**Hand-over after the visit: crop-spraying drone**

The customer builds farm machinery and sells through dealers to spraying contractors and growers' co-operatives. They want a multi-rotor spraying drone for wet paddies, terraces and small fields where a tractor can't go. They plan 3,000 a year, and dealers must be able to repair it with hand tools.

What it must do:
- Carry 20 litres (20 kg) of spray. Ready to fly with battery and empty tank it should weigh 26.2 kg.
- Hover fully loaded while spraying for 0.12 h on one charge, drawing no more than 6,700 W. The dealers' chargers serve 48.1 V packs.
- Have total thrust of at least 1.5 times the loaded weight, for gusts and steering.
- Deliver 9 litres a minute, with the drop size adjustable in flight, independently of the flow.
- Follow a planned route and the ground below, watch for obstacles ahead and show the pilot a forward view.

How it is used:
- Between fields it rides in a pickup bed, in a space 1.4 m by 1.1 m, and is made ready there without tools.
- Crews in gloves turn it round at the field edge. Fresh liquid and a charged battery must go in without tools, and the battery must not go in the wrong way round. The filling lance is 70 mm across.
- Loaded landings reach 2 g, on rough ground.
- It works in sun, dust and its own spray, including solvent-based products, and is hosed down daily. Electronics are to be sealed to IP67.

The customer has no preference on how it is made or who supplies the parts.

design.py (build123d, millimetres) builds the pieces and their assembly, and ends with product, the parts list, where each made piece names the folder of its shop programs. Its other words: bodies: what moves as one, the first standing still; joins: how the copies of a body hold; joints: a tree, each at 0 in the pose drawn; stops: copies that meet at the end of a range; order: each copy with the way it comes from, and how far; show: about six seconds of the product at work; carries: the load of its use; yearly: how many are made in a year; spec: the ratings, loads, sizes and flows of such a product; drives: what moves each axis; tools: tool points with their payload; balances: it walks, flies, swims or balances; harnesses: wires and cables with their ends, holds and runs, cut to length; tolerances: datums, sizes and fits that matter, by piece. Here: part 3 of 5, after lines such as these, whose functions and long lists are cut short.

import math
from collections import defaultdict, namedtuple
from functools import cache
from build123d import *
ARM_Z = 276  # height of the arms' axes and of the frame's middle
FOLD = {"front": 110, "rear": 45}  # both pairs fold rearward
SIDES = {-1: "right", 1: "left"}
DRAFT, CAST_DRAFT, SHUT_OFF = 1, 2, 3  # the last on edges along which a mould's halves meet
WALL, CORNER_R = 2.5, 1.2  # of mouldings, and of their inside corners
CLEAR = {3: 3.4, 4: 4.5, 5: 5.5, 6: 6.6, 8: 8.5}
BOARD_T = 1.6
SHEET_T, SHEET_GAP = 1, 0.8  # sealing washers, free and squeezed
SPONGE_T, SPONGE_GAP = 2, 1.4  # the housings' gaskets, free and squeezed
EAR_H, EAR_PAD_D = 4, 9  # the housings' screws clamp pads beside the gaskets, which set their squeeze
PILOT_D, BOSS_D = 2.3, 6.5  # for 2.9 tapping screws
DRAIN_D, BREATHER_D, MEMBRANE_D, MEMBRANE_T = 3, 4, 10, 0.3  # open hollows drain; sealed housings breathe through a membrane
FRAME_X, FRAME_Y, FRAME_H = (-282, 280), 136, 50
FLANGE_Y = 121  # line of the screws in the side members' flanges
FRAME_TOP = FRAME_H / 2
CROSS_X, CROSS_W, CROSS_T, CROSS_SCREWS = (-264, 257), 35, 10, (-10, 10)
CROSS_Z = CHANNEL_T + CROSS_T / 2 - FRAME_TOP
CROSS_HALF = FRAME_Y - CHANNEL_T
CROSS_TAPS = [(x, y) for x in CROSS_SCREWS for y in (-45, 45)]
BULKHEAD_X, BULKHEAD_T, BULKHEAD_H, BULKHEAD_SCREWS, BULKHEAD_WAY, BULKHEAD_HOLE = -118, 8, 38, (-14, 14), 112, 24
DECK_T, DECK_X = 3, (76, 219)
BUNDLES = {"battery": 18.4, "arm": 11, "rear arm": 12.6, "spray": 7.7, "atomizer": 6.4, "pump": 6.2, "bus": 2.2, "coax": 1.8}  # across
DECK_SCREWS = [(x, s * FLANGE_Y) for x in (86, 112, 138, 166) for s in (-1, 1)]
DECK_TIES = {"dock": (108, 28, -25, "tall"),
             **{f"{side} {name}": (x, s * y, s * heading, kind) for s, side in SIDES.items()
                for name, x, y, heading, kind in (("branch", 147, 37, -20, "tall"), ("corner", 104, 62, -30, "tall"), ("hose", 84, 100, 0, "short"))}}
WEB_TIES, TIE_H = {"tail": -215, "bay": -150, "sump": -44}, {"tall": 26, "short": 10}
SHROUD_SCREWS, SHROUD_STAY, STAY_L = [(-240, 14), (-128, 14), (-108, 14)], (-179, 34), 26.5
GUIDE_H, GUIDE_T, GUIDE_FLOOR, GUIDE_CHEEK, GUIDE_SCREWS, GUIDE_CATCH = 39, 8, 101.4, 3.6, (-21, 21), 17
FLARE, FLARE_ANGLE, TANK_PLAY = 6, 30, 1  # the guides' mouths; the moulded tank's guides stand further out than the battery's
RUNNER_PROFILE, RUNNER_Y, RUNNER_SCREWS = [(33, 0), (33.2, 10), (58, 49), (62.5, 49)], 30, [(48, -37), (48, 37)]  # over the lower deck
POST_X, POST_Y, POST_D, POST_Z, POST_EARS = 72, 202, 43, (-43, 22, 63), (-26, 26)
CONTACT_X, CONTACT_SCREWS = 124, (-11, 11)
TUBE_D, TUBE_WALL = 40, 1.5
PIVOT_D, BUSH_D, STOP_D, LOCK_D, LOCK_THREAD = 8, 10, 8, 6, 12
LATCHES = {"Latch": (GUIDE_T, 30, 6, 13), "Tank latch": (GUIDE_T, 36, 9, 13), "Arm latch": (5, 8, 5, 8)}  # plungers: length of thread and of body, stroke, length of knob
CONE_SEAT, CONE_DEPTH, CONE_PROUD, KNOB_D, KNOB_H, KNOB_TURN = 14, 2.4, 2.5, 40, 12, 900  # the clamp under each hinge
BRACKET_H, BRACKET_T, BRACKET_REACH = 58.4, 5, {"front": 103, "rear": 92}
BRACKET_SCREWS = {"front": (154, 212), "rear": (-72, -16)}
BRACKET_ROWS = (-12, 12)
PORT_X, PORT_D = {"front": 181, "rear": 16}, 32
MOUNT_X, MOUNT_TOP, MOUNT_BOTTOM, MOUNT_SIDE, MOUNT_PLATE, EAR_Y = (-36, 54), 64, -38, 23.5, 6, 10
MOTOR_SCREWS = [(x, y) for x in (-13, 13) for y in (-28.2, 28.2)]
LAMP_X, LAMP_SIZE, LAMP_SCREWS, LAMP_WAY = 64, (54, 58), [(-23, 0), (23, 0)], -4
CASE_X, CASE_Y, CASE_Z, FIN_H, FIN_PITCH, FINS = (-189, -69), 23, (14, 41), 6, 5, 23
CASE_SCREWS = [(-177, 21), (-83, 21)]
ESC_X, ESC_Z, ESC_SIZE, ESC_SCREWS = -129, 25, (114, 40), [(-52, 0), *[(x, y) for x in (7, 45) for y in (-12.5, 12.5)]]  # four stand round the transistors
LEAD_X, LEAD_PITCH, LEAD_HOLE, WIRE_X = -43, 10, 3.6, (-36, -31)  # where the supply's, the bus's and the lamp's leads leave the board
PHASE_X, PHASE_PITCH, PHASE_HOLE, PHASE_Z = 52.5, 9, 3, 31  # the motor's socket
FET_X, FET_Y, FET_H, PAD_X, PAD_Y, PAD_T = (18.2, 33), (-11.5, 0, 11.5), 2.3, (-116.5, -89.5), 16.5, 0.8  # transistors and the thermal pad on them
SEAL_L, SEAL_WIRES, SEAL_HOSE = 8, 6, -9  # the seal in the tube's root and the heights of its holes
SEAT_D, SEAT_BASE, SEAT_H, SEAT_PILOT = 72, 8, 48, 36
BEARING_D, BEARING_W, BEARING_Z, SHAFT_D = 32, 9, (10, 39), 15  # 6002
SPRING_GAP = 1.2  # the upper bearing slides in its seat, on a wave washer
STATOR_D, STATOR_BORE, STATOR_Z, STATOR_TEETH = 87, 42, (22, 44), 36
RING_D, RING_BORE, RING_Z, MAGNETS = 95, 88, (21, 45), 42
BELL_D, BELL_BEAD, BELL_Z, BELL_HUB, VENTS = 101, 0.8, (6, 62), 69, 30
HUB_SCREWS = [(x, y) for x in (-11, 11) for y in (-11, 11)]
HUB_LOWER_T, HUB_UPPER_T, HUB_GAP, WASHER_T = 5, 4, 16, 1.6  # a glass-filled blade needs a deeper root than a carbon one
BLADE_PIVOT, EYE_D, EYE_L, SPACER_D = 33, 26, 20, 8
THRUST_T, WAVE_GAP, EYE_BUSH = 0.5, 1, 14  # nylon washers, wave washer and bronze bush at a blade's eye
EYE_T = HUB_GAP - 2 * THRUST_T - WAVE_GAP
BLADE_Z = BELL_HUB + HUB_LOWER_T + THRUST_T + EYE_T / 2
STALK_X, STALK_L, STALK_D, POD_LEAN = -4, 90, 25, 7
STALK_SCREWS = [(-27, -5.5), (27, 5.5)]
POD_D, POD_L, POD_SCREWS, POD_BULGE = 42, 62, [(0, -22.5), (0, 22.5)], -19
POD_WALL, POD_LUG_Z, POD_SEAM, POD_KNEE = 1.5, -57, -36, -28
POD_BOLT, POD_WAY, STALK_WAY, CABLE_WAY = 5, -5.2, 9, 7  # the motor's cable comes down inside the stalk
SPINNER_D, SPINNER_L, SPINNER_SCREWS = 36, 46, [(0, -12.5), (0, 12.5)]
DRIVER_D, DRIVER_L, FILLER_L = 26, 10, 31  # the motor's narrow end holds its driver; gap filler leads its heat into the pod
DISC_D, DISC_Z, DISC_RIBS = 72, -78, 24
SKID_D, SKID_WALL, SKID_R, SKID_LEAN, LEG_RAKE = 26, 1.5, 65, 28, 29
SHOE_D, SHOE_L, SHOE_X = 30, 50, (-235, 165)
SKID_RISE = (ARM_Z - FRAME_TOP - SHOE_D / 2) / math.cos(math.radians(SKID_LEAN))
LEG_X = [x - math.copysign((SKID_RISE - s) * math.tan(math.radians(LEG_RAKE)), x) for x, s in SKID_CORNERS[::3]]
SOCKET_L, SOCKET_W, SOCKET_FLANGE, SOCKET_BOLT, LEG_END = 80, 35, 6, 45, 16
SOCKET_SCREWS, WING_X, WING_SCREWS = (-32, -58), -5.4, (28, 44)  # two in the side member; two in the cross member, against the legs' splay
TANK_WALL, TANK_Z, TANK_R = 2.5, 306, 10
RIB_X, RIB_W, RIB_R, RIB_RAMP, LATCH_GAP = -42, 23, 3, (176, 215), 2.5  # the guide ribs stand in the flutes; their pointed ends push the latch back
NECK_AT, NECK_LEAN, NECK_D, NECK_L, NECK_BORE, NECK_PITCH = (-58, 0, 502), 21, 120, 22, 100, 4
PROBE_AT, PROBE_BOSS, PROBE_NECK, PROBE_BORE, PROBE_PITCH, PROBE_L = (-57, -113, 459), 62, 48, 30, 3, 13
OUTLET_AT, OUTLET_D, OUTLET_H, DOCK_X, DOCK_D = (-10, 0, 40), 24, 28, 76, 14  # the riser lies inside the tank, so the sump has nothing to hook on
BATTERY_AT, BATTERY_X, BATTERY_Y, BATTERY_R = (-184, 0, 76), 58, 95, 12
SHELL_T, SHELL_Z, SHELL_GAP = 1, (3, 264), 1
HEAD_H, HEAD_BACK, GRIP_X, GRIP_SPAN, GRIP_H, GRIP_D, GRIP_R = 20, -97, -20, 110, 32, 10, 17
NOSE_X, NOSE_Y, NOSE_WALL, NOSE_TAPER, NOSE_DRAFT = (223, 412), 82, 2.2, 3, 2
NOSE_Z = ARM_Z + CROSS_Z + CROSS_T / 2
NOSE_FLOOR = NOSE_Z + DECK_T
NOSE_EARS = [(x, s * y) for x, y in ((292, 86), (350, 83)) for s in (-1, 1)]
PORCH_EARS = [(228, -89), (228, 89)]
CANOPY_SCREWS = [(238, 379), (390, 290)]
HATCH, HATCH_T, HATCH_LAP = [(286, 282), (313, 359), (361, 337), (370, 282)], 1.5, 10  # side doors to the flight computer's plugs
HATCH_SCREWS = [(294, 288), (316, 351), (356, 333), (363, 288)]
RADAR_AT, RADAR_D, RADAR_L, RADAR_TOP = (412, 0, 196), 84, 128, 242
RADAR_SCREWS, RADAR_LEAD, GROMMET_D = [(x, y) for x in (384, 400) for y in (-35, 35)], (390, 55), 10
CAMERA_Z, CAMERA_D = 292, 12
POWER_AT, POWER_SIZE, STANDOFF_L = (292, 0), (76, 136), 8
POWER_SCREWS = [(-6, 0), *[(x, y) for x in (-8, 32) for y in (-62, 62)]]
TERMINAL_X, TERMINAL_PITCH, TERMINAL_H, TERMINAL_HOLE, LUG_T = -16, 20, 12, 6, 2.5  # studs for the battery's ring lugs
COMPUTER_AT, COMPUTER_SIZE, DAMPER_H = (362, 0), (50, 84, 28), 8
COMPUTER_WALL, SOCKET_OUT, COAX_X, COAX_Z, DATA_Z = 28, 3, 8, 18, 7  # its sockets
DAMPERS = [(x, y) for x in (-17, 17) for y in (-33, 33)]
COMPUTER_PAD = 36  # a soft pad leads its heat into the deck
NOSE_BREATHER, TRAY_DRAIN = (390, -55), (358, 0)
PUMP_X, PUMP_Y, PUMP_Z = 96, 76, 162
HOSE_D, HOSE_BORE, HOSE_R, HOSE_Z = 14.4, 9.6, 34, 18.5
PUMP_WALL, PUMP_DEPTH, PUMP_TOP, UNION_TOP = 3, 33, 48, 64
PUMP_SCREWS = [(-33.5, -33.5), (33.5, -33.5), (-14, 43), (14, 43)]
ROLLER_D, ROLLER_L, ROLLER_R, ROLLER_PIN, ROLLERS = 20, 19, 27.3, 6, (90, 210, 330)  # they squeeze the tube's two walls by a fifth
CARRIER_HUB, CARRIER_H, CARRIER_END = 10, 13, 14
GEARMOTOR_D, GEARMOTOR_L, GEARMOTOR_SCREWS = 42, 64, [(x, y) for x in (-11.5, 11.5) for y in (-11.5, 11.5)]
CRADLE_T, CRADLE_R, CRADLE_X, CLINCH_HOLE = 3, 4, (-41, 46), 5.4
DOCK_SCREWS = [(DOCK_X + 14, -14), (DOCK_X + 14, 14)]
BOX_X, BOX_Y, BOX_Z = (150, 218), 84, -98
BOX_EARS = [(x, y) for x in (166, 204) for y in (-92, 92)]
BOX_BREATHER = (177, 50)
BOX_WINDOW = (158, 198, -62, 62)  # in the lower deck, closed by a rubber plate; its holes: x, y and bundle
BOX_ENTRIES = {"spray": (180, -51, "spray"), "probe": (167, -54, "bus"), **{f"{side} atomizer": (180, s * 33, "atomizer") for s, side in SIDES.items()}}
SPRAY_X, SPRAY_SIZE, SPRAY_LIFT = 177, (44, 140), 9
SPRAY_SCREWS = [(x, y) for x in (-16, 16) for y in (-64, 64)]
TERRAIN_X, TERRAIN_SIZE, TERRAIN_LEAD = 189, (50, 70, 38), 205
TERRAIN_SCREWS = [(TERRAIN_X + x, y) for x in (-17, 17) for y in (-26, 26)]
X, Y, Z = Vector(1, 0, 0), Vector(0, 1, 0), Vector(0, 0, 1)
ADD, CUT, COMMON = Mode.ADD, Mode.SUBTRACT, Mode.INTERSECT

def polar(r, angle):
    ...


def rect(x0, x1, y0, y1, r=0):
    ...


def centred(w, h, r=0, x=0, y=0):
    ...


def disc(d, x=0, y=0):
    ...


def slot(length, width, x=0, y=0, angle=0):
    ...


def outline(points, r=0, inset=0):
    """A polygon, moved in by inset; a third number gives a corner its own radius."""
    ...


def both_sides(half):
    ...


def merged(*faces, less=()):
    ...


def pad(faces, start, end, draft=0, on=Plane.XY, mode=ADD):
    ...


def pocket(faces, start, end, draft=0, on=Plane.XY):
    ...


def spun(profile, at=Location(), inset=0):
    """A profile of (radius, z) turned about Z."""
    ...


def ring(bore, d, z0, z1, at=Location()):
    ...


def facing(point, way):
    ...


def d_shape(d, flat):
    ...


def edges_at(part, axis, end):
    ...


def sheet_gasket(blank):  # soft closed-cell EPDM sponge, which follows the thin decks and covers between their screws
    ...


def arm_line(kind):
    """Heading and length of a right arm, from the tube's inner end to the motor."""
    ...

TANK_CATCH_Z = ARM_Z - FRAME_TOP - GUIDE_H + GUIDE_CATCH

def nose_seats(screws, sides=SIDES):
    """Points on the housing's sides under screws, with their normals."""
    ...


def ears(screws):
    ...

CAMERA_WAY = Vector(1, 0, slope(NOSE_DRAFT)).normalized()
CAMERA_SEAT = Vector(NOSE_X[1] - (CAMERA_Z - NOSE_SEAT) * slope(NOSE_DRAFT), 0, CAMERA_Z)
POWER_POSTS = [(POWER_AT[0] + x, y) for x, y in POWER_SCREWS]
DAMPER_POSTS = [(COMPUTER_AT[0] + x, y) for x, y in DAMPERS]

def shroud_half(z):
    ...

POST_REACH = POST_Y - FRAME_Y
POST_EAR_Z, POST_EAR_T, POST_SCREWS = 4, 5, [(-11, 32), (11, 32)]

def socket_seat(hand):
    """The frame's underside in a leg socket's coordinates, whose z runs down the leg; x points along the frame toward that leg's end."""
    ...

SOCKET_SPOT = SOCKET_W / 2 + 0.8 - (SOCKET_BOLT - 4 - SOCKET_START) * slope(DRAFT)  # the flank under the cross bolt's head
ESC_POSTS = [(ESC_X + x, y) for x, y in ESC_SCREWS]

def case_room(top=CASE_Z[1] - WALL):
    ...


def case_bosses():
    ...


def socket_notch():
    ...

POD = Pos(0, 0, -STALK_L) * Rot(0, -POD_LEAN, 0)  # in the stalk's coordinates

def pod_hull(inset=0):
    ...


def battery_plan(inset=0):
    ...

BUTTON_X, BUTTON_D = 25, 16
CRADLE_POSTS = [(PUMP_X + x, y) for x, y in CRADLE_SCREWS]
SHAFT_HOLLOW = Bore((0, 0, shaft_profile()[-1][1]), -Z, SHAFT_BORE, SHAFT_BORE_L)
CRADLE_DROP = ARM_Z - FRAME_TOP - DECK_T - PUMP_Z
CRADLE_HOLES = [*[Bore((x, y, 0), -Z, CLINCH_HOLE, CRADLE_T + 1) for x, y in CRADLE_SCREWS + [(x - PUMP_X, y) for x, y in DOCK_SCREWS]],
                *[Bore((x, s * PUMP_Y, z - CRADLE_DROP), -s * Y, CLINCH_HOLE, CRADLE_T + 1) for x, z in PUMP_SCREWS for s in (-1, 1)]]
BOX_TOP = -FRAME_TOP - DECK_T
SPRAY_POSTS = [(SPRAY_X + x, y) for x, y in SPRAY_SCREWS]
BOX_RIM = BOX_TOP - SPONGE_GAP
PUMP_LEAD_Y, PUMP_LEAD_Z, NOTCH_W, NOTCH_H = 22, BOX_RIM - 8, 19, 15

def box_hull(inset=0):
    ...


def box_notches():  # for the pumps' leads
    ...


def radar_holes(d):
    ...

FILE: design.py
def make_spray_box():
    floor = BOX_Z + WALL
    with BuildPart() as box:
        add(box_hull())
        pad(ears(BOX_EARS), BOX_RIM, BOX_TOP - EAR_H, DRAFT)
        pad([disc(EAR_PAD_D, *p) for p in BOX_EARS], BOX_RIM, BOX_TOP, SHUT_OFF)
        pad([disc(BOSS_D, *p) for p in TERRAIN_SCREWS], BOX_Z, BOX_Z - SPONGE_GAP, SHUT_OFF)  # the radar's seats
        add(box_hull(WALL), mode=CUT)
        pad([disc(BOSS_D, *p) for p in SPRAY_POSTS], floor - 0.5, floor + SPRAY_LIFT, DRAFT)
        pocket([disc(PILOT_D, *p) for p in SPRAY_POSTS], floor, floor + SPRAY_LIFT)
        pocket([disc(CLEAR[4], *p) for p in BOX_EARS], BOX_TOP, BOX_TOP - EAR_H)
        pocket([*radar_holes(CLEAR[3]), disc(BREATHER_D, *BOX_BREATHER)], BOX_Z - SPONGE_GAP, floor + 0.5)
        add(box_notches(), mode=CUT)
    return box.part


def box_gasket_blank():
    x0, x1 = BOX_X
    return merged(rect(x0 - 1, x1 + 1, -BOX_Y - 1, BOX_Y + 1, 11), less=[rect(x0 + 4, x1 - 4, 4 - BOX_Y, BOX_Y - 4, 6)])


def make_box_gasket():
    return sheet_gasket(box_gasket_blank())


def radar_gasket_blank():
    return merged(centred(TERRAIN_SIZE[0] - 2, TERRAIN_SIZE[1] - 2, 5, TERRAIN_X), less=radar_holes(BOSS_D + 0.5))


def make_radar_gasket():
    return sheet_gasket(radar_gasket_blank())


def box_window(inset=0):
    x0, x1, y0, y1 = BOX_WINDOW
    return rect(x0 + inset, x1 - inset, y0 + inset, y1 - inset, 8 - inset)


def make_box_cable_plate():  # a knife slit leads to each hole
    with BuildPart() as plate:
        pad(box_window(-3), 0, WALL, DRAFT)
        pad(box_window(-0.4), 0, -DECK_T, DRAFT)
        pocket(box_window(WALL), -DECK_T, 0, DRAFT)
        pocket([disc(BUNDLES[kind], x, y) for x, y, kind in BOX_ENTRIES.values()], WALL, 0)
    return plate.part


# ======== Bare boards
def board_rim(size):
    return both_sides([(-size[0] / 2, size[1] / 2), (size[0] / 2, size[1] / 2)])


def controller_rim():
    """It fills the case, round the bosses, and so dams the resin."""
    x, y = (v / 2 for v in ESC_SIZE)
    notches = [(u - ESC_X + dx, y - dy) for u, _ in CASE_SCREWS for dx, dy in ((-4.5, 0), (-4.5, 3), (4.5, 3), (4.5, 0))]
    return both_sides([(-x, y - 2), (2 - x, y), *notches, (x - 2, y), (x, y - 2)])


def bare_board(rim, screws, holes=()):
    with BuildPart() as board:
        pad(merged(outline(rim), less=[*[disc(3.2, *p) for p in screws], *holes]), 0, BOARD_T)
    return board.part


TERMINALS = [(TERMINAL_X, s * TERMINAL_PITCH / 2) for s in SIDES]
PHASE_Y = [k * PHASE_PITCH for k in (-1, 0, 1)]


def make_power_board():
    return bare_board(board_rim(POWER_SIZE), POWER_SCREWS, [disc(TERMINAL_HOLE, *p) for p in TERMINALS])


def make_spray_board():
    return bare_board(board_rim(SPRAY_SIZE), SPRAY_SCREWS)


def make_controller_board():
    return bare_board(controller_rim(), ESC_SCREWS, [disc(LEAD_HOLE, LEAD_X, s * LEAD_PITCH / 2) for s in SIDES] + [disc(PHASE_HOLE, PHASE_X, y) for y in PHASE_Y])


def make_lamp_board():
    return bare_board(board_rim(LAMP_SIZE), LAMP_SCREWS)


# ======== Bought parts
HEADS = {"ISO4762": {3: (5.5, 3), 4: (7, 4), 5: (8.5, 5), 6: (10, 6)}, "ISO7380": {3: (5.7, 1.65), 4: (7.6, 2.2), 5: (9.5, 2.75), 6: (10.5, 3.3)},
         "ISO10642": {4: (8.96, 2.48), 5: (11.2, 3.1)}, "TAPPING": {2.9: (5.5, 2.4)}}
SCREW_NAMES = {"ISO4762": "Cap screw M", "ISO7380": "Button screw M", "ISO10642": "Countersunk screw M", "TAPPING": "Tapping screw "}
CAP, BUTTON, SUNK, TAPPING = SCREW_NAMES


def hexagon(across):
    return outline([polar(across / math.sqrt(3), a) for a in range(0, 360, 60)])


@cache
def screw(standard, d, length):
    (across, high), r = HEADS[standard][d], d / 2
    head = across / 2
    tip = [(0.3, -length), (r, 0.8 * d - length)] if standard == TAPPING else [(0.76 * r, -length), (r, 0.12 * d - length)]
    top = {CAP: [(r, 0), (head, 0), (head, 0.9 * high), (0.9 * head, high)], BUTTON: [(r, 0), (head, 0), (head, 0.15 * high), (0.9 * head, 0.4 * high), (0.42 * head, high)],
           SUNK: [(r, -high), (head, 0)], TAPPING: [(r, 0), (head, 0), (head, 0.58 * high), (0.65 * head, high)]}[standard]
    with BuildPart() as part:
        add(spun([(0, -length), *tip, *top, (0, top[-1][1])]))
        pocket(hexagon(d * (0.8 if standard == CAP else 0.6)), top[-1][1], top[-1][1] - 0.55 * high)
    return part.part


def shoulder_screw(length):  # ISO 7379
    with BuildPart() as part:
        add(spun([(0, 5.5), (6, 5.5), (6.5, 5), (6.5, 0), (3.98, 0), (3.98, -length), (3, -length), (3, -length - 10.5), (2.5, -length - 11), (0, -length - 11)]))
        pocket(hexagon(4), 5.5, 2.2)
    return part.part


def nut(d, across, high, collar=0):
    with BuildPart() as part:
        pad(hexagon(across), 0, high)
        if collar:
            pad(disc(0.94 * across), high, collar, 18)
        pocket(disc(d), 0, high + collar)
    return part.part


def make_clinch_nut():
    with BuildPart() as part:
        add([ring(4, 7.9, 0, 2), ring(4, CLINCH_HOLE, -0.9, 0)])
    return part.part


def sleeve(bore, d, length, flange=0):
    with BuildPart() as part:
        add(ring(bore, d, 0, length))
        if flange:
            add(ring(bore, flange, -1, 0))
    return part.part


def dowel(d, length):
    with BuildPart() as part:
        pad(disc(d), 0, length)
        chamfer(part.edges().filter_by(GeomType.CIRCLE), 0.4)
    return part.part


def rubber_strip(thickness):
    with BuildPart() as part:
        pad(centred(90, 20), 0, thickness)
    return part.part


def make_vent_membrane():
    with BuildPart() as part:
        pad(disc(MEMBRANE_D), 0, MEMBRANE_T)
    return part.part


def stud_post(section, length, d=3):
    """A standoff or a rubber damper: stud below, threaded hole above."""
    with BuildPart() as part:
        pad(section, 0, length)
        pad(disc(d), 0, 2 - 2 * d)
        pocket(disc(d), length, length - 2 * d)
    return part.part


def tie_post(height, stud):
    """The tie passes through the eye under its saddle."""
    with BuildPart() as part:
        pad(hexagon(8), 0, height - 5)
        pad(centred(10, 7, 1), height - 5, height)
        pad(disc(3), 0, -stud)
        pocket(centred(5.5, 8), height - 4, height - 1.8)
    return part.part


def make_tube_seal():
    r = TUBE_D / 2 - TUBE_WALL + 1.1
    with BuildPart() as part:
        add(spun([(0, -SEAL_L / 2), (r, -SEAL_L / 2), (r, SEAL_L / 2 - 3), (r - 2, SEAL_L / 2), (0, SEAL_L / 2)], Plane.YZ.location))
        pocket([disc(11.5, 0, SEAL_WIRES), disc(7.9, 0, SEAL_HOSE)], -SEAL_L, SEAL_L, on=Plane.YZ)
    return part.part


def latch_body(kind):
    thread, length, _, _ = LATCHES[kind]
    with BuildPart() as part:
        pad(disc(LOCK_THREAD), thread, -length)
        pad(hexagon(14), 0, -5)
        pocket(disc(LOCK_D), thread, -length)
    return part.part


def latch_pin(kind):
    thread, length, stroke, knob = LATCHES[kind]
    r, tip = LOCK_D / 2 - 0.03, thread + stroke
    with BuildPart() as part:
        add(spun([(0, tip), (r, tip, 1), (r, -length), (6, -length), (6, -length - 0.35 * knob, 2), (9, -length - 0.65 * knob, 1), (9, -length - knob, 2), (0, -length - knob)]))
    return part.part


def make_lock_knob():
    with BuildPart() as part:
        pad(merged(disc(KNOB_D), less=[disc(12, *polar(KNOB_D / 2 + 2, a)) for a in range(30, 360, 60)]), -5, -KNOB_H)
        pad(disc(16), 0, -5)
        pocket(disc(STOP_D), 0, -KNOB_H)
    return part.part


def make_stator():
    z0, z1 = STATOR_Z
    with BuildPart() as part:
        turns = range(0, 360, 360 // STATOR_TEETH)
        pad(merged(disc(STATOR_D), less=[disc(STATOR_BORE), *[rect(42, 45, -1, 1).rotate(Axis.Z, a) for a in turns], *[disc(6, *polar(26.5, a)) for a in turns[::3]]]), z0, z1)
        add(spun([(31, z0 - 5, 2), (41.8, z0 - 5, 2), (41.8, z1 + 5, 2), (31, z1 + 5, 2)]))  # windings
    return part.part


def make_magnet_ring():
    gaps = [rect(40, RING_BORE / 2 + 2, -0.9, 0.9).rotate(Axis.Z, k * 360 / MAGNETS) for k in range(MAGNETS)]
    with BuildPart() as part:
        pad(merged(disc(RING_D), less=[disc(RING_BORE), *gaps]), *RING_Z)
    return part.part


def make_gearmotor():
    with BuildPart() as part:
        add(spun([(4.05, 2), (11, 2), (11, 0), (GEARMOTOR_D / 2, 0), (GEARMOTOR_D / 2, -28), (GEARMOTOR_D / 2 - 1, -28), (GEARMOTOR_D / 2 - 1, -GEARMOTOR_L, 2), (0, -GEARMOTOR_L), (0, -20), (4.05, -20)]))
        pocket([disc(3, *p) for p in GEARMOTOR_SCREWS], 0, -7)
    return part.part


def make_gearmotor_shaft():
    with BuildPart() as part:
        pad(disc(8), -20, HOSE_Z - CARRIER_END)
        pad(d_shape(8, 3), HOSE_Z - CARRIER_END, 32)
    return part.part


def make_pump_tube():
    top = PUMP_TOP - 6.4
    with BuildPart() as part:
        with BuildLine(Plane.XY.offset(HOSE_Z)) as path:
            Line((HOSE_R, top), (HOSE_R, 0))
            CenterArc((0, 0), HOSE_R, 0, -180)
            Line((-HOSE_R, 0), (-HOSE_R, top))
        with BuildSketch(Plane((HOSE_R, top, HOSE_Z), z_dir=Y)):
            Circle(HOSE_D / 2)
            Circle(HOSE_BORE / 2, mode=CUT)
        sweep(path=path.wire())
    return part.part


def hose_union(tail):
    r, inner, outer, t = HOSE_BORE / 2, PUMP_TOP - PUMP_WALL - 0.3, PUMP_TOP, tail / 2
    with BuildPart() as part:
        add(spun([(t - 0.8, 28), (r - 0.6, 28), (r + 0.7, 33), (r + 0.2, 33), (r + 0.2, inner - 3), (6.8, inner - 3), (6.8, inner), (5.5, inner), (5.5, outer), (6.8, outer),
                  (6.8, outer + 3), (t, outer + 3), (t, UNION_TOP - 5), (t + 0.7, UNION_TOP - 5), (t, UNION_TOP), (t - 0.8, UNION_TOP)]))
    return part.part


def make_atomizer_motor():
    r, step = SPINNER_D / 2, SPINNER_L - DRIVER_L
    with BuildPart() as part:
        add(spun([(3.05, 0), (r, 0), (r, step, 2), (DRIVER_D / 2, step), (DRIVER_D / 2, SPINNER_L, 1), (0, SPINNER_L), (0, 20), (3.05, 20)]))
        pocket([disc(3, *p) for p in SPINNER_SCREWS], 0, 5)
    return part.part


def make_gap_filler():
    with BuildPart() as part:
        add(ring(SPINNER_D, POD_D, -POD_L, FILLER_L - POD_L))
        add(pod_hull(POD_WALL), mode=COMMON)
    return part.part


def make_atomizer_shaft():
    tip = DISC_Z + POD_L + 1
    with BuildPart() as part:
        pad(disc(6), 20, tip + 7)
        pad(d_shape(6, 2.48), tip + 7, tip)
        pocket(disc(3), tip, tip + 7)
    return part.part


PLUG_X, PLUG_Z, SOCKET_H = CROSS_X[0] - BATTERY_AT[0], 229, 37
CONTACTS = [(14, 3, -18), (14, 3, 18), (6, 1.2, -4), (6, 1.2, 4)]  # width, thickness and y of the blades: two for power, two for the CAN bus that reports the charge


def make_cell_pack():
    with BuildPart() as part:
        pad(battery_plan(SHELL_T + 0.02), *SHELL_Z)
        pad(rect(PLUG_X - 12, 45, -32, 32, 4), SHELL_Z[1], SHELL_Z[1] + 14)  # management board and busbars
        pad(centred(24, 64, 4, PLUG_X), PLUG_Z, SHELL_Z[1])
        pad([centred(w, t, 0, PLUG_X, y) for w, t, y in CONTACTS], PLUG_Z, PLUG_Z - 16)
        pad(disc(BUTTON_D, BUTTON_X), SHELL_Z[1], SHELL_Z[1] + HEAD_H + 1)
    return part.part


def make_plug_seal():
    """As squeezed between the battery's plug and its socket."""
    with BuildPart() as part:
        pad(merged(centred(22, 48, 3), less=[centred(16, 42, 1)]), 0, NOSE_Z + SOCKET_H - BATTERY_AT[2] - PLUG_Z)
    return part.part


def make_power_socket():
    with BuildPart() as part:
        pad(merged(centred(32, 104, 4), less=[disc(CLEAR[4], *p) for p in CROSS_TAPS]), 0, 4)
        pad(centred(30, 70, 4), 0, SOCKET_H)
        pocket([centred(w + 0.4, t + 0.04, 0, 0, y) for w, t, y in CONTACTS], SOCKET_H, SOCKET_H - 18)
    return part.part


def barb(z0, z1):
    return spun([(4, z0), (5, z0), (5, z1 - 5), (5.6, z1 - 5), (5, z1), (4, z1)])


def make_tank_outlet():
    with BuildPart() as part:
        add(spun([(0, -2), (OUTLET_D / 2 + 6, -2), (OUTLET_D / 2 + 6, 0), (OUTLET_D / 2 - 0.2, 0), (OUTLET_D / 2 - 0.2, 12), (4, 12), (4, 10), (9.5, 10), (9.5, TANK_WALL), (0, TANK_WALL)]))
        add(barb(12, OUTLET_H))
        for angle in (0, 60, 120):
            pocket(disc(6, 0, TANK_WALL + 3.5), -OUTLET_D, OUTLET_D, on=Plane.XZ.rotated((0, 0, angle)))
    return part.part


DOCK_Z, DOCK_BARB = 266, 26


def make_dock_plug():
    r = DOCK_D / 2
    with BuildPart() as part:
        add(spun([(4, -28), (r - 2.5, -28), (r, -24), (r, -3), (r + 5, -3), (r + 5, 0), (r - 0.2, 0), (r - 0.2, 4), (4, 4)]))
        add(barb(4, DOCK_BARB))
    return part.part


def make_dock_socket():
    floor = ARM_Z - FRAME_TOP
    with BuildPart() as part:
        pad(merged(rect(-13, 20, -20, 20, 4), less=[disc(CLEAR[4], x - DOCK_X, y) for x, y in DOCK_SCREWS]), 0, 4)
        pad(disc(26), 0, TANK_Z - 16 - floor)
        pad(disc(10, 0, DOCK_Z - floor), -DOCK_BARB, DOCK_BARB, on=Plane.XZ)
        pocket(disc(8, 0, DOCK_Z - floor), -DOCK_BARB, DOCK_BARB, on=Plane.XZ)
        pocket(disc(DOCK_D + 0.1), DOCK_Z - floor - 6, 50)
        pocket(disc(DOCK_D + 4), TANK_Z - 16 - floor, TANK_Z - 20 - floor, FLARE_ANGLE)
    return part.part


def make_level_probe():  # reads down to 7 litres; below that the pumps' turns are counted
    with BuildPart() as part:
        add(spun([(0, 4), (28, 4, 2), (28, -12), (PROBE_NECK / 2, -12), (PROBE_NECK / 2, SHEET_GAP), (5, SHEET_GAP), (5, TANK_Z + 8 - PROBE_AT[2]), (0, TANK_Z + 8 - PROBE_AT[2])]))
        pocket([disc(5, *polar(29.5, a)) for a in range(15, 360, 30)], -12, 4)
    return part.part


def make_filler_strainer():
    r = NECK_BORE / 2
    with BuildPart() as part:
        add(spun([(r - 1.5, 1.8), (r + 2.5, 1.8), (r + 2.5, 0), (r - 0.5, 0), (r - 10, -45), (0, -45), (0, -44), (r - 11, -44)]))
        pocket([disc(4, *polar(d, a)) for d in (14, 23, 32) for a in range(0, 360, 30)], -46, -43)
    return part.part


def make_cap_vent():
    with BuildPart() as part:
        add(spun([(0, -3), (3.95, -3), (3.95, 0), (9, 0), (9, 3, 1.5), (0, 3)]))
    return part.part


def make_probe_plug():
    with BuildPart() as part:
        pad(rect(-12, 12, -12, -2, 2), 0, -16)
    return part.part


def make_probe_socket():
    with BuildPart() as part:
        pad(merged(rect(-17, 17, -14, TANK_Z - ARM_Z - 16, 5), less=[disc(CLEAR[3], x) for x in CONTACT_SCREWS]), 0, 14, on=Plane.XZ)
    return part.part


def antenna(d, length, taper):
    with BuildPart() as part:
        add(spun([(0, -9), (4, -9), (4, 0), (d / 2, 0), (d / 2 - taper, length, 2), (0, length)]))
    return part.part


def make_lens_nut():
    r = CAMERA_D / 2
    with BuildPart() as part:
        add(spun([(r, 0), (12, 0), (12, 6, 1.5), (r + 3, 6), (r, 4)]))
    return part.part


def make_front_radar():
    x, _, z = RADAR_AT
    with BuildPart() as part:
        pad(disc(RADAR_D, x, z), -RADAR_L / 2, RADAR_L / 2, on=Plane.XZ)
        fillet(part.edges().filter_by(GeomType.CIRCLE), 5)
        add([ring(RADAR_D - 1.6, RADAR_D, 0, 1, facing((x, s * (RADAR_L / 2 - 10), z), s * Y)) for s in SIDES], mode=CUT)  # seams of the end caps
        pad(rect(x - 36, x - 2, -59, 59, 3), z, RADAR_TOP)
        pocket([disc(4, *p) for p in RADAR_SCREWS], RADAR_TOP, RADAR_TOP - 9)
    return part.part


def make_terrain_radar():
    with BuildPart() as part:
        pad(centred(*TERRAIN_SIZE[:2], 6, TERRAIN_X), 0, -TERRAIN_SIZE[2], CAST_DRAFT)
        fillet(edges_at(part, Axis.Z, 0), 3)
        pocket([disc(3, *p) for p in TERRAIN_SCREWS], 0, -7)
    return part.part


def make_camera():
    with BuildPart() as part:
        pad(centred(20, 20, 3), -NOSE_WALL, -15)
        add(spun([(0, -NOSE_WALL), (CAMERA_D / 2, -NOSE_WALL), (CAMERA_D / 2, 8), (4, 8), (0, 9.5)]))
    return part.part


def make_flight_computer():
    length, width, high = COMPUTER_SIZE
    with BuildPart() as part:
        pad(merged(centred(length, width, 4), less=[disc(CLEAR[3], *p) for p in DAMPERS]), 0, 2)
        pad(centred(length, 2 * COMPUTER_WALL, 4), 0, high - 3)
        pad([centred(2, width - 36, x=x) for x in range(-20, 21, 5)], high - 3, high)
        sockets = [merged(centred(8.4, 6, 0, 0, DATA_Z), less=[centred(6.4, 4.4, 0, 0, DATA_Z)]), *[merged(disc(4.4, s * COAX_X, COAX_Z), less=[disc(3.2, s * COAX_X, COAX_Z)]) for s in SIDES]]
        for s in SIDES:
            pad(sockets, s * COMPUTER_WALL, s * (COMPUTER_WALL + SOCKET_OUT), on=Plane.XZ)
    return part.part

def make_thermal_pad():
    """As squeezed on the transistors."""
    with BuildPart() as part:
        pad(rect(*PAD_X, -PAD_Y, PAD_Y), ESC_Z + FET_H, ESC_Z + FET_H + PAD_T)
    return part.part


def make_computer_pad():
    """As squeezed under the flight computer."""
    with BuildPart() as part:
        pad(centred(COMPUTER_PAD, COMPUTER_PAD), 0, DAMPER_H)
    return part.part


RESIN_Z = TUBE_D / 2 + 0.2


def make_phase_socket():
    pins, end = ESC_X + PHASE_X, CASE_X[1]
    with BuildPart() as part:
        pad(rect(pins - 3, end, -20, 20), ESC_Z, CASE_Z[1])
        pad(rect(end - 2.4, end, -20, 20), RESIN_Z, ESC_Z)
        add(socket_notch(), mode=COMMON)
        pad([disc(PHASE_HOLE - 0.1, pins, y) for y in PHASE_Y], ESC_Z, ESC_Z - BOARD_T)
        pocket([disc(4, y, PHASE_Z) for y in PHASE_Y], end, end - 9, on=Plane.YZ)
    return part.part


def make_potting():  # poured over the board's underside and round its leads, it shuts the case
    under = ESC_Z - BOARD_T
    with BuildPart() as part:
        add(case_room(under))
        split(bisect_by=Plane.XY.offset(RESIN_Z))
        add(case_bosses(), mode=CUT)
        pocket([disc(5.8, *p) for p in ESC_POSTS], under, under - 1.8)
        pocket([*[disc(5.6, ESC_X + LEAD_X, s * LEAD_PITCH / 2) for s in SIDES], *[slot(4.6, 2.4, ESC_X + x, 0, 90) for x in WIRE_X]], RESIN_Z, under)
    return part.part


def make_battery_terminal():
    with BuildPart() as part:
        pad(centred(10, 10, 1), 0, TERMINAL_H)
        pad(disc(6), TERMINAL_H, TERMINAL_H + 11)
        pad(disc(TERMINAL_HOLE - 0.06), 0, -BOARD_T - 1)
    return part.part


def make_lead_grommet():
    x = BOX_X[0]
    with BuildPart() as part:
        pad(centred(12, NOTCH_W + 0.6, x=x), BOX_RIM, BOX_RIM - NOTCH_H - 0.3, 3)
        pad(rect(x - 0.2, x + WALL + 0.6, -20, 20), BOX_RIM, BOX_Z, mode=COMMON)
        pad([centred(1.4, NOTCH_W + 4, x=x + dx) for dx in (-0.7, WALL + 1.1)], BOX_RIM, BOX_RIM - NOTCH_H - 2)
        pocket(disc(BUNDLES["pump"], 0, PUMP_LEAD_Z), x - 5, x + 8, on=Plane.YZ)
    return part.part


# ======== Where each copy stands, what holds it, and the order in which it goes in
PLACES, BODIES, JOINS, JOINTS, STOPS, DRIVES, SCREWS = defaultdict(list), defaultdict(list, frame=[]), [], [], [], [], {}


def last(piece):
    return f"{piece}-{len(PLACES[piece])}"


class Bench:
    """A sub-assembly: its body, its own coordinates and its steps."""

    def __init__(self, body, frame=Location(), steps=None):
        self.body, self.frame, self.steps = body, frame, [] if steps is None else steps

    def within(self, frame=Location(), body=None):
        return Bench(body or self.body, self.frame * frame, self.steps)

    def aside(self, frame=Location(), body=None):
        return Bench(body or self.body, self.frame * frame)

    def point(self, *p):
        return [round(v, 3) for v in (self.frame * Pos(*p)).position]

    def way(self, v):
        return [round(c, 6) for c in (self.frame * Pos(Vector(v).normalized())).position - self.frame.position]

    def copy(self, piece, at=Location(), body=None):
        PLACES[piece].append(self.frame * at)
        BODIES[body or self.body].append(last(piece))
        return last(piece)

    def step(self, copies, way, travel):
        self.steps.append({"put": copies, "from": self.way(way), "travel": travel} if self.steps else {"put": copies})

    def put(self, piece, at=Location(), way=Z, travel=120, body=None, **joins):
        copies = [self.copy(piece, place, body) for place in (at if isinstance(at, list) else [at])]
        JOINS.extend([copy, other, how] for copy in copies for how, other in joins.items())
        self.step(copies, way, travel)
        return copies[-1]

    def screws(self, standard, d, length, seats, way=Z, **joins):
        name = f"{SCREW_NAMES[standard]}{d}x{length}"
        SCREWS[name] = (standard, d, length)
        return self.put(name, [facing(p, way) for p in seats], way, length + 8, **joins)

    def take(self, name, bench, way=Z, travel=150):
        self.steps.append({"group": name, "steps": bench.steps})
        self.step(["@" + name], way, travel)

    def joint(self, name, moves, at=(0, 0, 0), axis=Z, kind="hinge", **more):
        JOINTS.append({"name": name, "type": kind, "on": self.body, "moves": moves, "at": self.point(*at), "axis": self.way(axis), **more})

    def latch(self, name, at, kind):
        """An indexing plunger: its spring keeps the pin in, a pull on the knob frees it, and a twist keeps it out."""
        here = self.within(at)
        pair = [here.copy(f"{kind} body"), here.copy(f"{kind} pin", body=name)]
        here.step(pair, -Z, 50)
        here.joint(name, name, axis=-Z, kind="slide", range=[0, LATCHES[kind][2]], holds_by=pair)
        return pair[1]


def at_height(points, z):
    return [(x, y, z) for x, y in points]


drone = Bench("frame")
frame = drone.within(Pos(0, 0, ARM_Z))
ARMS, PODS, PUMPS, POSTS, TIES = {}, {}, {}, {}, {}


def fit_tie_post(bench, name, at, kind):
    post = TIES[name] = bench.within(at)
    post.name, post.height = post.put(f"{kind.title()} tie post", travel=30), TIE_H[kind]


def fit_frame():
    frame.put("Side member right")
    frame.put("Cross member", [Pos(x, 0, CROSS_Z) * Rot(0, 0, 180 * (x < 0)) for x in CROSS_X], Y)
    bulkhead = frame.put("Bulkhead", Pos(BULKHEAD_X, 0), Y)
    frame.put("Bulkhead bush", facing((BULKHEAD_X + BULKHEAD_T / 2, BULKHEAD_WAY, 0), -X), X, 40, press=bulkhead)
    frame.put("Side member left", way=Y)
    for s in SIDES:
        frame.screws(SUNK, 5, 16, [(x + dx, s * FRAME_Y, CROSS_Z) for x in CROSS_X for dx in CROSS_SCREWS], s * Y)
        frame.screws(SUNK, 4, 12, [(BULKHEAD_X, s * FRAME_Y, z) for z in BULKHEAD_SCREWS], s * Y)
        for kind, xs in BRACKET_SCREWS.items():
            bracket = frame.put(f"{kind.title()} hinge bracket", Rot(180 * (s > 0), 0, 0), s * Y)
            frame.screws(CAP, 6, 20, [(x, s * (FRAME_Y + BRACKET_T), z) for x in xs for z in BRACKET_ROWS], s * Y)
            frame.put("Locknut M6", [Pos(x, s * CROSS_HALF, z) * Rot(s * 90, 0, 0) for x in xs for z in BRACKET_ROWS], -s * Y, 40)
            frame.put("Cable bush", facing((PORT_X[kind], s * (FRAME_Y + BRACKET_T), 0), -s * Y), s * Y, press=bracket)
        for x, up, play, z in ((BATTERY_AT[0], 1, 0, FRAME_TOP), (RIB_X, -1, TANK_PLAY, -FRAME_TOP - GUIDE_H)):
            frame.put("Narrow bay guide" if s < 0 < up else "Bay guide", Pos(x, s * (FLANGE_Y + play), z) * Rot(0, 0, 180 * (s < 0)), up * Z)
            frame.screws(CAP, 4, 45, [(x + dx, s * FLANGE_Y, up * (FRAME_TOP + GUIDE_H)) for dx in GUIDE_SCREWS], up * Z)
    for name, x in WEB_TIES.items():
        fit_tie_post(frame, name, Pos(x, CROSS_HALF) * Rot(90, 0, 0), "short")
    socket = drone.within(Pos(CROSS_X[0], 0, NOSE_Z))
    socket.put("Power socket")
    socket.screws(BUTTON, 4, 12, at_height(CROSS_TAPS, 4))
    frame.put("Probe socket", Pos(CONTACT_X, -FRAME_Y), -Y)
    frame.screws(BUTTON, 3, 20, [(CONTACT_X + x, -FRAME_Y - 14, 0) for x in CONTACT_SCREWS], -Y)
    frame.put("Shroud stay", facing((SHROUD_STAY[0], -GUIDE_FLOOR - GUIDE_T, SHROUD_STAY[1]), -Y), -Y, 40)
    frame.put("Tail shroud", way=-X, travel=330)
    for s in SIDES:
        frame.screws(BUTTON, 4, 8, [(x, s * (shroud_half(z) + 0.02), z) for x, z in SHROUD_SCREWS + [SHROUD_STAY] * (s < 0)], s * Y)
    frame.latch("tank latch", facing((RIB_X, GUIDE_FLOOR + GUIDE_T + TANK_PLAY, TANK_CATCH_Z - ARM_Z), -Y), "Tank latch")
    frame.latch("battery latch", facing((BATTERY_AT[0], GUIDE_FLOOR + GUIDE_T, FRAME_TOP + GUIDE_CATCH), -Y), "Latch")


def pull_latch(name, kind):
    """A ramp pushes the latch back during the last step."""
    pin, stroke = BODIES[f"{name} latch"][0], LATCHES[kind][2]
    drone.steps[-1]["aside"] = {pin: [0, stroke, 0]}
    return pin, stroke


def fit_skid(s):
    up, out = polar(SKID_RISE, SKID_LEAN)
    gear = drone.aside()
    hoop = gear.within(Pos(0, s * (FLANGE_Y + out), SHOE_D / 2) * Rot(90 + s * SKID_LEAN, 0, 0))
    skid = hoop.put("Skid")
    for x in SHOE_X:
        shoe = hoop.copy("Skid shoe", Pos(x, 0) * Rot(0, 90, 0))
        hoop.steps.append({"put": [shoe], "along": skid})
        JOINS.append([shoe, skid, "glue"])
    seats = [Plane((x, s * FLANGE_Y, SHOE_D / 2 + up), x_dir=end * X, z_dir=-Z).location for x, end in zip(LEG_X, (-1, 1))]
    for seat, hand in zip(seats, (s, -s)):
        socket = gear.within(seat * socket_seat(hand).location.inverse())
        socket.put("Leg socket A" if hand > 0 else "Leg socket B", way=-Z, glue=skid)
        socket.screws(BUTTON, 5, 40, [(0, hand * SOCKET_SPOT, SOCKET_BOLT)], hand * Y)
        socket.put("Locknut M5", facing((0, -hand * SOCKET_SPOT, SOCKET_BOLT), -hand * Y), -hand * Y, 30)
    drone.take(f"{SIDES[s]} skid", gear, -Z)
    for seat in seats:
        drone.within(seat).screws(CAP, 5, 12, [(x, 0, SOCKET_FLANGE) for x in SOCKET_SCREWS])
    frame.screws(CAP, 5, 20, [(x - dx, s * (FLANGE_Y - y), -FRAME_TOP - SOCKET_FLANGE) for x, dx in zip(CROSS_X, CROSS_SCREWS) for y in WING_SCREWS], -Z)


def fit_pump(cradle, s):
    name = f"{SIDES[s]} pump"
    pump = PUMPS[s] = cradle.aside(Plane((0, s * PUMP_Y, -CRADLE_DROP), x_dir=-s * X, z_dir=s * Y).location)
    pump.put("Pump housing")
    pump.motor, shaft = pump.copy("Gearmotor"), pump.copy("Gearmotor shaft", body=name)
    pump.step([pump.motor, shaft], -Z, 60)
    pump.screws(BUTTON, 3, 8, at_height(GEARMOTOR_SCREWS, PUMP_WALL))
    rotor = pump.aside(Pos(0, 0, HOSE_Z), name)
    spots = [polar(ROLLER_R, a) for a in ROLLERS]
    rotor.put("Roller carrier", Rot(0, 180, 0))  # the shaft's flat drives both halves; its shoulder and the cover keep them on
    rotor.put("Roller pin", [Pos(*p, -CARRIER_H) for p in spots])
    for k, p in enumerate(spots, 1):
        roller = rotor.aside(Pos(*p), f"{name} roller {k}")
        tyre = roller.put("Pump roller")
        for way in (Z, -Z):
            seat = facing(way * (ROLLER_L / 2), -way)
            roller.step([roller.copy("Roller outer ring", seat), roller.copy("Roller inner ring", seat, name)], way, 30)
            JOINS.append([last("Roller outer ring"), tyre, "press"])
        rotor.take(roller.body, roller)
        rotor.joint(f"{name} roller {k}", f"{name} roller {k}", (*p, 0))  # it idles on the tube
    rotor.put("Roller carrier")
    loop = Bench("frame", pump.frame, rotor.steps)
    tube = loop.put("Pump tube", way=-Y)
    pump.inlet, pump.outlet = (loop.put(union, Pos(end * s * HOSE_R, 0, HOSE_Z) * Rot(-90, 0, 0), Y, press=tube) for union, end in (("Inlet union", 1), ("Outlet union", -1)))
    pump.take(f"{name} rotor", rotor)
    pump.put("Pump cover", Pos(0, 0, PUMP_DEPTH))
    cradle.take(name, pump, s * Y)
    Bench("frame", pump.frame, cradle.steps).screws(CAP, 4, 40, at_height(PUMP_SCREWS, PUMP_DEPTH + PUMP_WALL - 1))
    pump.joint(name, name, axis=-s * Z)
    DRIVES.append({"joint": name, "by": [pump.motor, shaft], "rated": 1.5, "peak": 3, "speed": 2580})  # 12 ml a turn between the rollers: 5.2 l/min


def fit_spray_system():
    unit = frame.aside()
    deck = unit.put("Lower deck", Pos(0, 0, BOX_TOP))
    unit.put("Box gasket", Pos(0, 0, BOX_TOP - SPONGE_T), -Z, glue=deck)
    cradle = unit.aside(Pos(PUMP_X, 0, BOX_TOP))
    sheet = cradle.put("Pump cradle")
    for way in (-Z, Y, -Y):
        cradle.put("Clinch nut", [facing(Vector(h.at) + way * CRADLE_T, way) for h in CRADLE_HOLES if h.way == way], way, 20, press=sheet)
    for s in SIDES:
        fit_pump(cradle, s)
    unit.take("pumps", cradle, -Z)
    unit.screws(BUTTON, 4, 8, at_height(CRADLE_POSTS, -FRAME_TOP))
    unit.put("Tank runner", Pos(0, 0, -FRAME_TOP))
    unit.screws(BUTTON, 4, 12, at_height(RUNNER_SCREWS, 3 - FRAME_TOP))
    unit.put("Locknut M4", [facing((*p, BOX_TOP), -Z) for p in RUNNER_SCREWS], -Z, 30)
    unit.put("Dock socket", Pos(DOCK_X, 0, -FRAME_TOP))
    unit.screws(BUTTON, 4, 12, at_height(DOCK_SCREWS, 4 - FRAME_TOP))
    for name, (x, y, heading, kind) in DECK_TIES.items():
        fit_tie_post(unit, name, Pos(x, y, -FRAME_TOP) * Rot(0, 0, heading), kind)
    box = unit.aside()
    shell = box.put("Spray box")
    box.put("Vent membrane", Pos(*BOX_BREATHER, BOX_Z + WALL), glue=shell)
    box.put("Lead grommet", [Pos(0, s * PUMP_LEAD_Y) for s in SIDES], travel=30)
    box.put("Radar gasket", Pos(0, 0, BOX_Z - SPONGE_T), -Z, glue=shell)
    box.put("Terrain radar", Pos(0, 0, BOX_Z - SPONGE_GAP), -Z)
    box.screws(BUTTON, 3, 8, at_height(TERRAIN_SCREWS, BOX_Z + WALL))
    box.put("Spray board", Pos(SPRAY_X, 0, BOX_Z + WALL + SPRAY_LIFT))
    box.screws(TAPPING, 2.9, 9.5, at_height(SPRAY_POSTS, BOX_Z + WALL + SPRAY_LIFT + BOARD_T))
    unit.take("spray box", box, -Z)
    unit.screws(CAP, 4, 16, at_height(BOX_EARS, BOX_TOP - EAR_H), -Z)
    unit.put("Locknut M4", [Pos(*p, -FRAME_TOP) for p in BOX_EARS], travel=30)
    frame.take("spray system", unit, -Z, 320)
    frame.screws(BUTTON, 4, 8, at_height(DECK_SCREWS, BOX_TOP), -Z)


def fit_nose():
    nose = drone.aside()
    deck = nose.put("Nose deck", Pos(0, 0, NOSE_Z))
    gasket = nose.put("Nose gasket", Pos(0, 0, NOSE_FLOOR), glue=deck)
    nose.put("Cable entry", glue=gasket)
    nose.put("Radar grommet", facing((*RADAR_LEAD, NOSE_FLOOR), -Z), travel=30, press=deck)
    nose.put("Standoff", [Pos(*p, NOSE_FLOOR) for p in POWER_POSTS])
    nose.put("Damper", [Pos(*p, NOSE_FLOOR) for p in DAMPER_POSTS])
    nose.put("Vent membrane", Pos(*NOSE_BREATHER, NOSE_FLOOR), travel=30, glue=deck)
    nose.put("Computer pad", Pos(*COMPUTER_AT, NOSE_FLOOR), glue=deck)
    nose.put("Flight computer", Pos(*COMPUTER_AT, NOSE_FLOOR + DAMPER_H))
    nose.screws(BUTTON, 3, 6, at_height(DAMPER_POSTS, NOSE_FLOOR + DAMPER_H + 2))
    drone.take("avionics deck", nose)
    drone.screws(BUTTON, 4, 12, [(CROSS_X[1] + x, y, NOSE_FLOOR) for x, y in CROSS_TAPS])
    power = drone.aside(Pos(*POWER_AT, NOSE_FLOOR + STANDOFF_L))
    board = power.put("Power board")
    power.put("Battery terminal", [Pos(*p, BOARD_T) for p in TERMINALS], travel=30, solder=board)
    drone.take("power board", power)
    drone.screws(BUTTON, 3, 6, at_height(POWER_POSTS, NOSE_FLOOR + STANDOFF_L + BOARD_T))
    drone.within(power.frame).put("Locknut M6", [Pos(*p, BOARD_T + TERMINAL_H + LUG_T) for p in TERMINALS], travel=30)


def close_nose():
    housing, chin = drone.aside(), drone.aside()
    shell = housing.put("Nose housing")
    for s in SIDES:
        seats = nose_seats(HATCH_SCREWS, [s])
        corner, out = seats[0]
        proud = [(point + out * SPONGE_GAP, out) for point, _ in seats]
        housing.put("Nose insert", [facing(*seat) for seat in proud + nose_seats(CANOPY_SCREWS, [s])], out, 20, press=shell)  # melted in
        for piece, z, t, joins in (("Hatch gasket", 0, SPONGE_T, {"glue": shell}), ("Nose hatch", SPONGE_GAP, HATCH_T, {})):
            housing.put(piece, Plane(corner + out * (z + t * (s > 0)), x_dir=out.cross(Z) * s, z_dir=out * -s).location, out, 40, **joins)
        housing.screws(BUTTON, 3, 6, [point + out * (SPONGE_GAP + HATCH_T) for point, _ in seats], out)
    eye = housing.within(Plane(CAMERA_SEAT, x_dir=Y, z_dir=CAMERA_WAY).location)
    eye.put("Camera", way=-Z, travel=40)
    eye.put("Lens washer", travel=30)
    eye.put("Lens nut", Pos(0, 0, SHEET_GAP), travel=30)
    chin.put("Nose tray")
    chin.put("Front radar", way=-Z)
    chin.screws(BUTTON, 4, 8, at_height(RADAR_SCREWS, RADAR_TOP + NOSE_WALL))
    drone.take("chin", chin, -Z, 120)
    drone.take("nose housing", housing)
    drone.screws(CAP, 4, 16, at_height(NOSE_EARS + PORCH_EARS, NOSE_FLOOR + EAR_H))
    drone.put("Locknut M4", [facing(p, -Z) for p in at_height(NOSE_EARS, NOSE_Z - 3) + at_height(PORCH_EARS, NOSE_Z)], -Z, 30)


def fit_post(s):
    frame.put("Coax bush", facing((POST_X, s * CROSS_HALF, 0), s * Y), -s * Y, 20, press=f"Side member {SIDES[s]}-1")
    post = POSTS[s] = frame.aside(Pos(POST_X, s * POST_Y) * Rot(0, 0, 180 * (s > 0)))
    post.shell = post.put("Antenna post")
    post.aerial = post.put("Radio aerial", facing((0, 0, POST_Z[0]), -Z), -Z, 30)
    post.put("Antenna nut", Pos(0, 0, POST_Z[0] + WALL))
    cap = post.aside()
    cap.put("Post cap")
    post.antenna = cap.put("RTK antenna", Pos(0, 0, POST_Z[2]))
    cap.put("Antenna nut", facing((0, 0, POST_Z[2] - WALL), -Z), -Z)
    post.take(f"{SIDES[s]} post cap", cap)
    post.screws(TAPPING, 2.9, 9.5, at_height(POST_SCREWS, POST_Z[1] + WALL))
    frame.take(f"{SIDES[s]} post", post, s * Y)
    drone.within(post.frame).screws(BUTTON, 4, 10, [(x, POST_REACH - POST_EAR_T - 0.03, POST_EAR_Z) for x in POST_EARS], -Y)


def fit_motor(arm, name, spin):
    rotor_body = f"{name} rotor"
    motor = arm.aside(Pos(0, 0, MOUNT_TOP))
    seat = motor.put("Stator seat")
    inner_rings = []
    for z, way in zip(BEARING_Z, (-Z, Z)):
        outer, inner = motor.copy("Bearing outer ring", Pos(0, 0, z)), motor.copy("Bearing inner ring", Pos(0, 0, z), rotor_body)
        motor.step([outer, inner], way, 60)
        inner_rings.append(inner)
        if way == -Z:  # only the lower bearing, which carries the lift, is fixed
            JOINS.append([outer, seat, "press"])
            motor.put("Bearing spacer", Pos(0, 0, z + BEARING_W), body=rotor_body)
            motor.put("Bearing spring", Pos(0, 0, BEARING_Z[1] - SPRING_GAP))
    arm.stator = motor.put("Stator", glue=seat)
    rotor = motor.aside(Rot(0, 0, BLADE_HEADINGS[name] - arm.heading), rotor_body)
    bell = rotor.put("Motor bell")
    magnets = rotor.put("Magnet ring", way=-Z, glue=bell)
    shaft = rotor.put("Motor shaft", press=bell)
    rotor.put("Blanking plug", facing(SHAFT_HOLLOW.at, -Z), travel=30, press=shaft)
    JOINS.extend([inner, shaft, "glue"] for inner in inner_rings)
    motor.take(rotor_body, rotor)
    retainer = motor.within(Pos(0, 0, BEARING_Z[0] - WASHER_T), rotor_body)
    retainer.put("Shaft retainer", way=-Z)
    retainer.screws(BUTTON, 6, 12, [(0, 0, 0)], -Z, glue=shaft)
    motor.joint(rotor_body, rotor_body, (0, 0, SEAT_H), spin * Z)
    DRIVES.append({"joint": rotor_body, "by": [arm.stator, magnets], "rated": 6, "peak": 11, "speed": 16800})  # lift: 122 N at 2,050 rpm, 228 N at 2,800
    arm.take(f"{name} motor", motor)
    arm.screws(CAP, 5, 14, at_height(MOTOR_SCREWS, MOUNT_TOP - MOUNT_PLATE), -Z, glue=seat)
    arm.rotor, arm.bell, arm.spin = rotor, bell, spin


def fit_propeller(arm, name):
    hub = drone.aside(arm.rotor.frame, arm.rotor.body)
    floor = BELL_HUB + HUB_LOWER_T
    top, pivots = floor + HUB_GAP + HUB_UPPER_T, [Rot(0, 0, a) * Pos(BLADE_PIVOT, 0) for a in (0, 180)]
    plate = hub.put("Lower hub plate", Pos(0, 0, BELL_HUB))
    spacers = {p: hub.put("Hub spacer", Pos(*p, floor)) for p in HUB_SCREWS}
    x, y = HUB_SCREWS[-1]
    swing = round(180 - math.degrees(math.atan2(y, BLADE_PIVOT - x) + math.asin((EYE_D + SPACER_D) / 2 / math.hypot(y, BLADE_PIVOT - x))), 1)
    for k, (pivot, end) in enumerate(zip(pivots, (1, -1)), 1):
        root, blade_body = hub.within(pivot), f"{name} blade {k}"
        root.put("Blade washer", Pos(0, 0, floor))
        eye = root.aside(Pos(0, 0, BLADE_Z), blade_body)
        blade = eye.put("Blade CCW" if arm.spin > 0 else "Blade CW")
        eye.put("Blade bush", Pos(0, 0, -EYE_T / 2), travel=30, press=blade)
        root.take(blade_body, eye)
        washer = root.put("Blade washer", Pos(0, 0, BLADE_Z + EYE_T / 2))
        root.put("Wave washer", Pos(0, 0, floor + HUB_GAP - WAVE_GAP))
        root.joint(blade_body, blade_body, (0, 0, BLADE_Z), range=[-swing, swing], holds_by=[washer, blade])
        STOPS.extend({"joint": blade_body, "at": s * swing, "between": [blade, spacers[end * x, end * s * y]]} for s in (-1, 1))
    hub.put("Upper hub plate", Pos(0, 0, floor + HUB_GAP))
    hub.put("Blade bolt", [pivot * Pos(0, 0, top) for pivot in pivots], glue=plate)
    hub.put("Jam nut", [pivot * facing((0, 0, BELL_HUB), -Z) for pivot in pivots], -Z, 30)
    drone.take(f"{name} propeller", hub)
    drone.within(hub.frame, hub.body).screws(CAP, 4, 35, at_height(HUB_SCREWS, top), glue=arm.bell)


def fit_atomizer(arm, s):
    name = f"{SIDES[s]} atomizer"
    stalk = arm.within(Pos(STALK_X, 0, MOUNT_BOTTOM))
    stalk.put("Stalk bush", way=-Z, glue=arm.mount)
    stem = stalk.put("Stalk", way=-Z)
    stalk.screws(BUTTON, 4, 10, at_height(STALK_SCREWS, -3), -Z)
    pod = PODS[s] = stalk.within(POD)
    pod.put("Threaded insert", Pos(POD_BOLT, 0) * Rot(180, 0, 0), -Z, press=stem)  # melted in
    shell = pod.shell = pod.put("Pod", way=-Z)
    pod.screws(BUTTON, 5, 10, [(POD_BOLT, 0, -POD_WALL)], -Z)
    pod.put("Gap filler", way=-Z, travel=60, glue=shell)  # spread on the wall
    head = pod.aside(Pos(0, 0, -POD_L))
    head.put("Pod cover", Pos(0, 0, -WALL))
    pod.motor, shaft = head.copy("Atomizer motor"), head.copy("Atomizer shaft", body=name)
    head.step([pod.motor, shaft], Z, 40)
    head.screws(BUTTON, 3, 6, at_height(SPINNER_SCREWS, -WALL), -Z)
    pod.take(f"{name} motor", head, -Z, 60)
    pod.screws(BUTTON, 3, 8, at_height(POD_SCREWS, -POD_L - WALL), -Z)
    pod.pipe = pod.put("Feed pipe", way=-Z, glue=shell)
    wheel = pod.within(Pos(0, 0, DISC_Z), name)
    wheel.put("Spray disc", way=-Z, travel=40)
    wheel.screws(BUTTON, 3, 8, [(0, 0, -2)], -Z, glue=shaft)
    pod.joint(name, name, (0, 0, -POD_L))
    DRIVES.append({"joint": name, "by": [pod.motor, shaft], "rated": 0.2, "peak": 0.3, "speed": 96000})  # 5.2 l/min at full speed take 0.19 N m


def spin_of(kind, s):
    return s if kind == "front" else -s


def before_folding(kind, s):
    """The blades are laid back along the arm, its knob is undone and its latch pulled; the rear arm folds first."""
    name = f"{kind} {SIDES[s]}"
    across = 90 - s * arm_line(kind)[0] - BLADE_HEADINGS[name]
    own = {f"{name} rotor": round(spin_of(kind, s) * across), f"{name} blade 1": 90, f"{name} blade 2": -90, f"{name} lock": KNOB_TURN, f"{name} latch": LATCHES["Arm latch"][2]}
    return own if kind == "rear" else {**before_folding("rear", s), f"rear {SIDES[s]} fold": FOLD["rear"], **own}
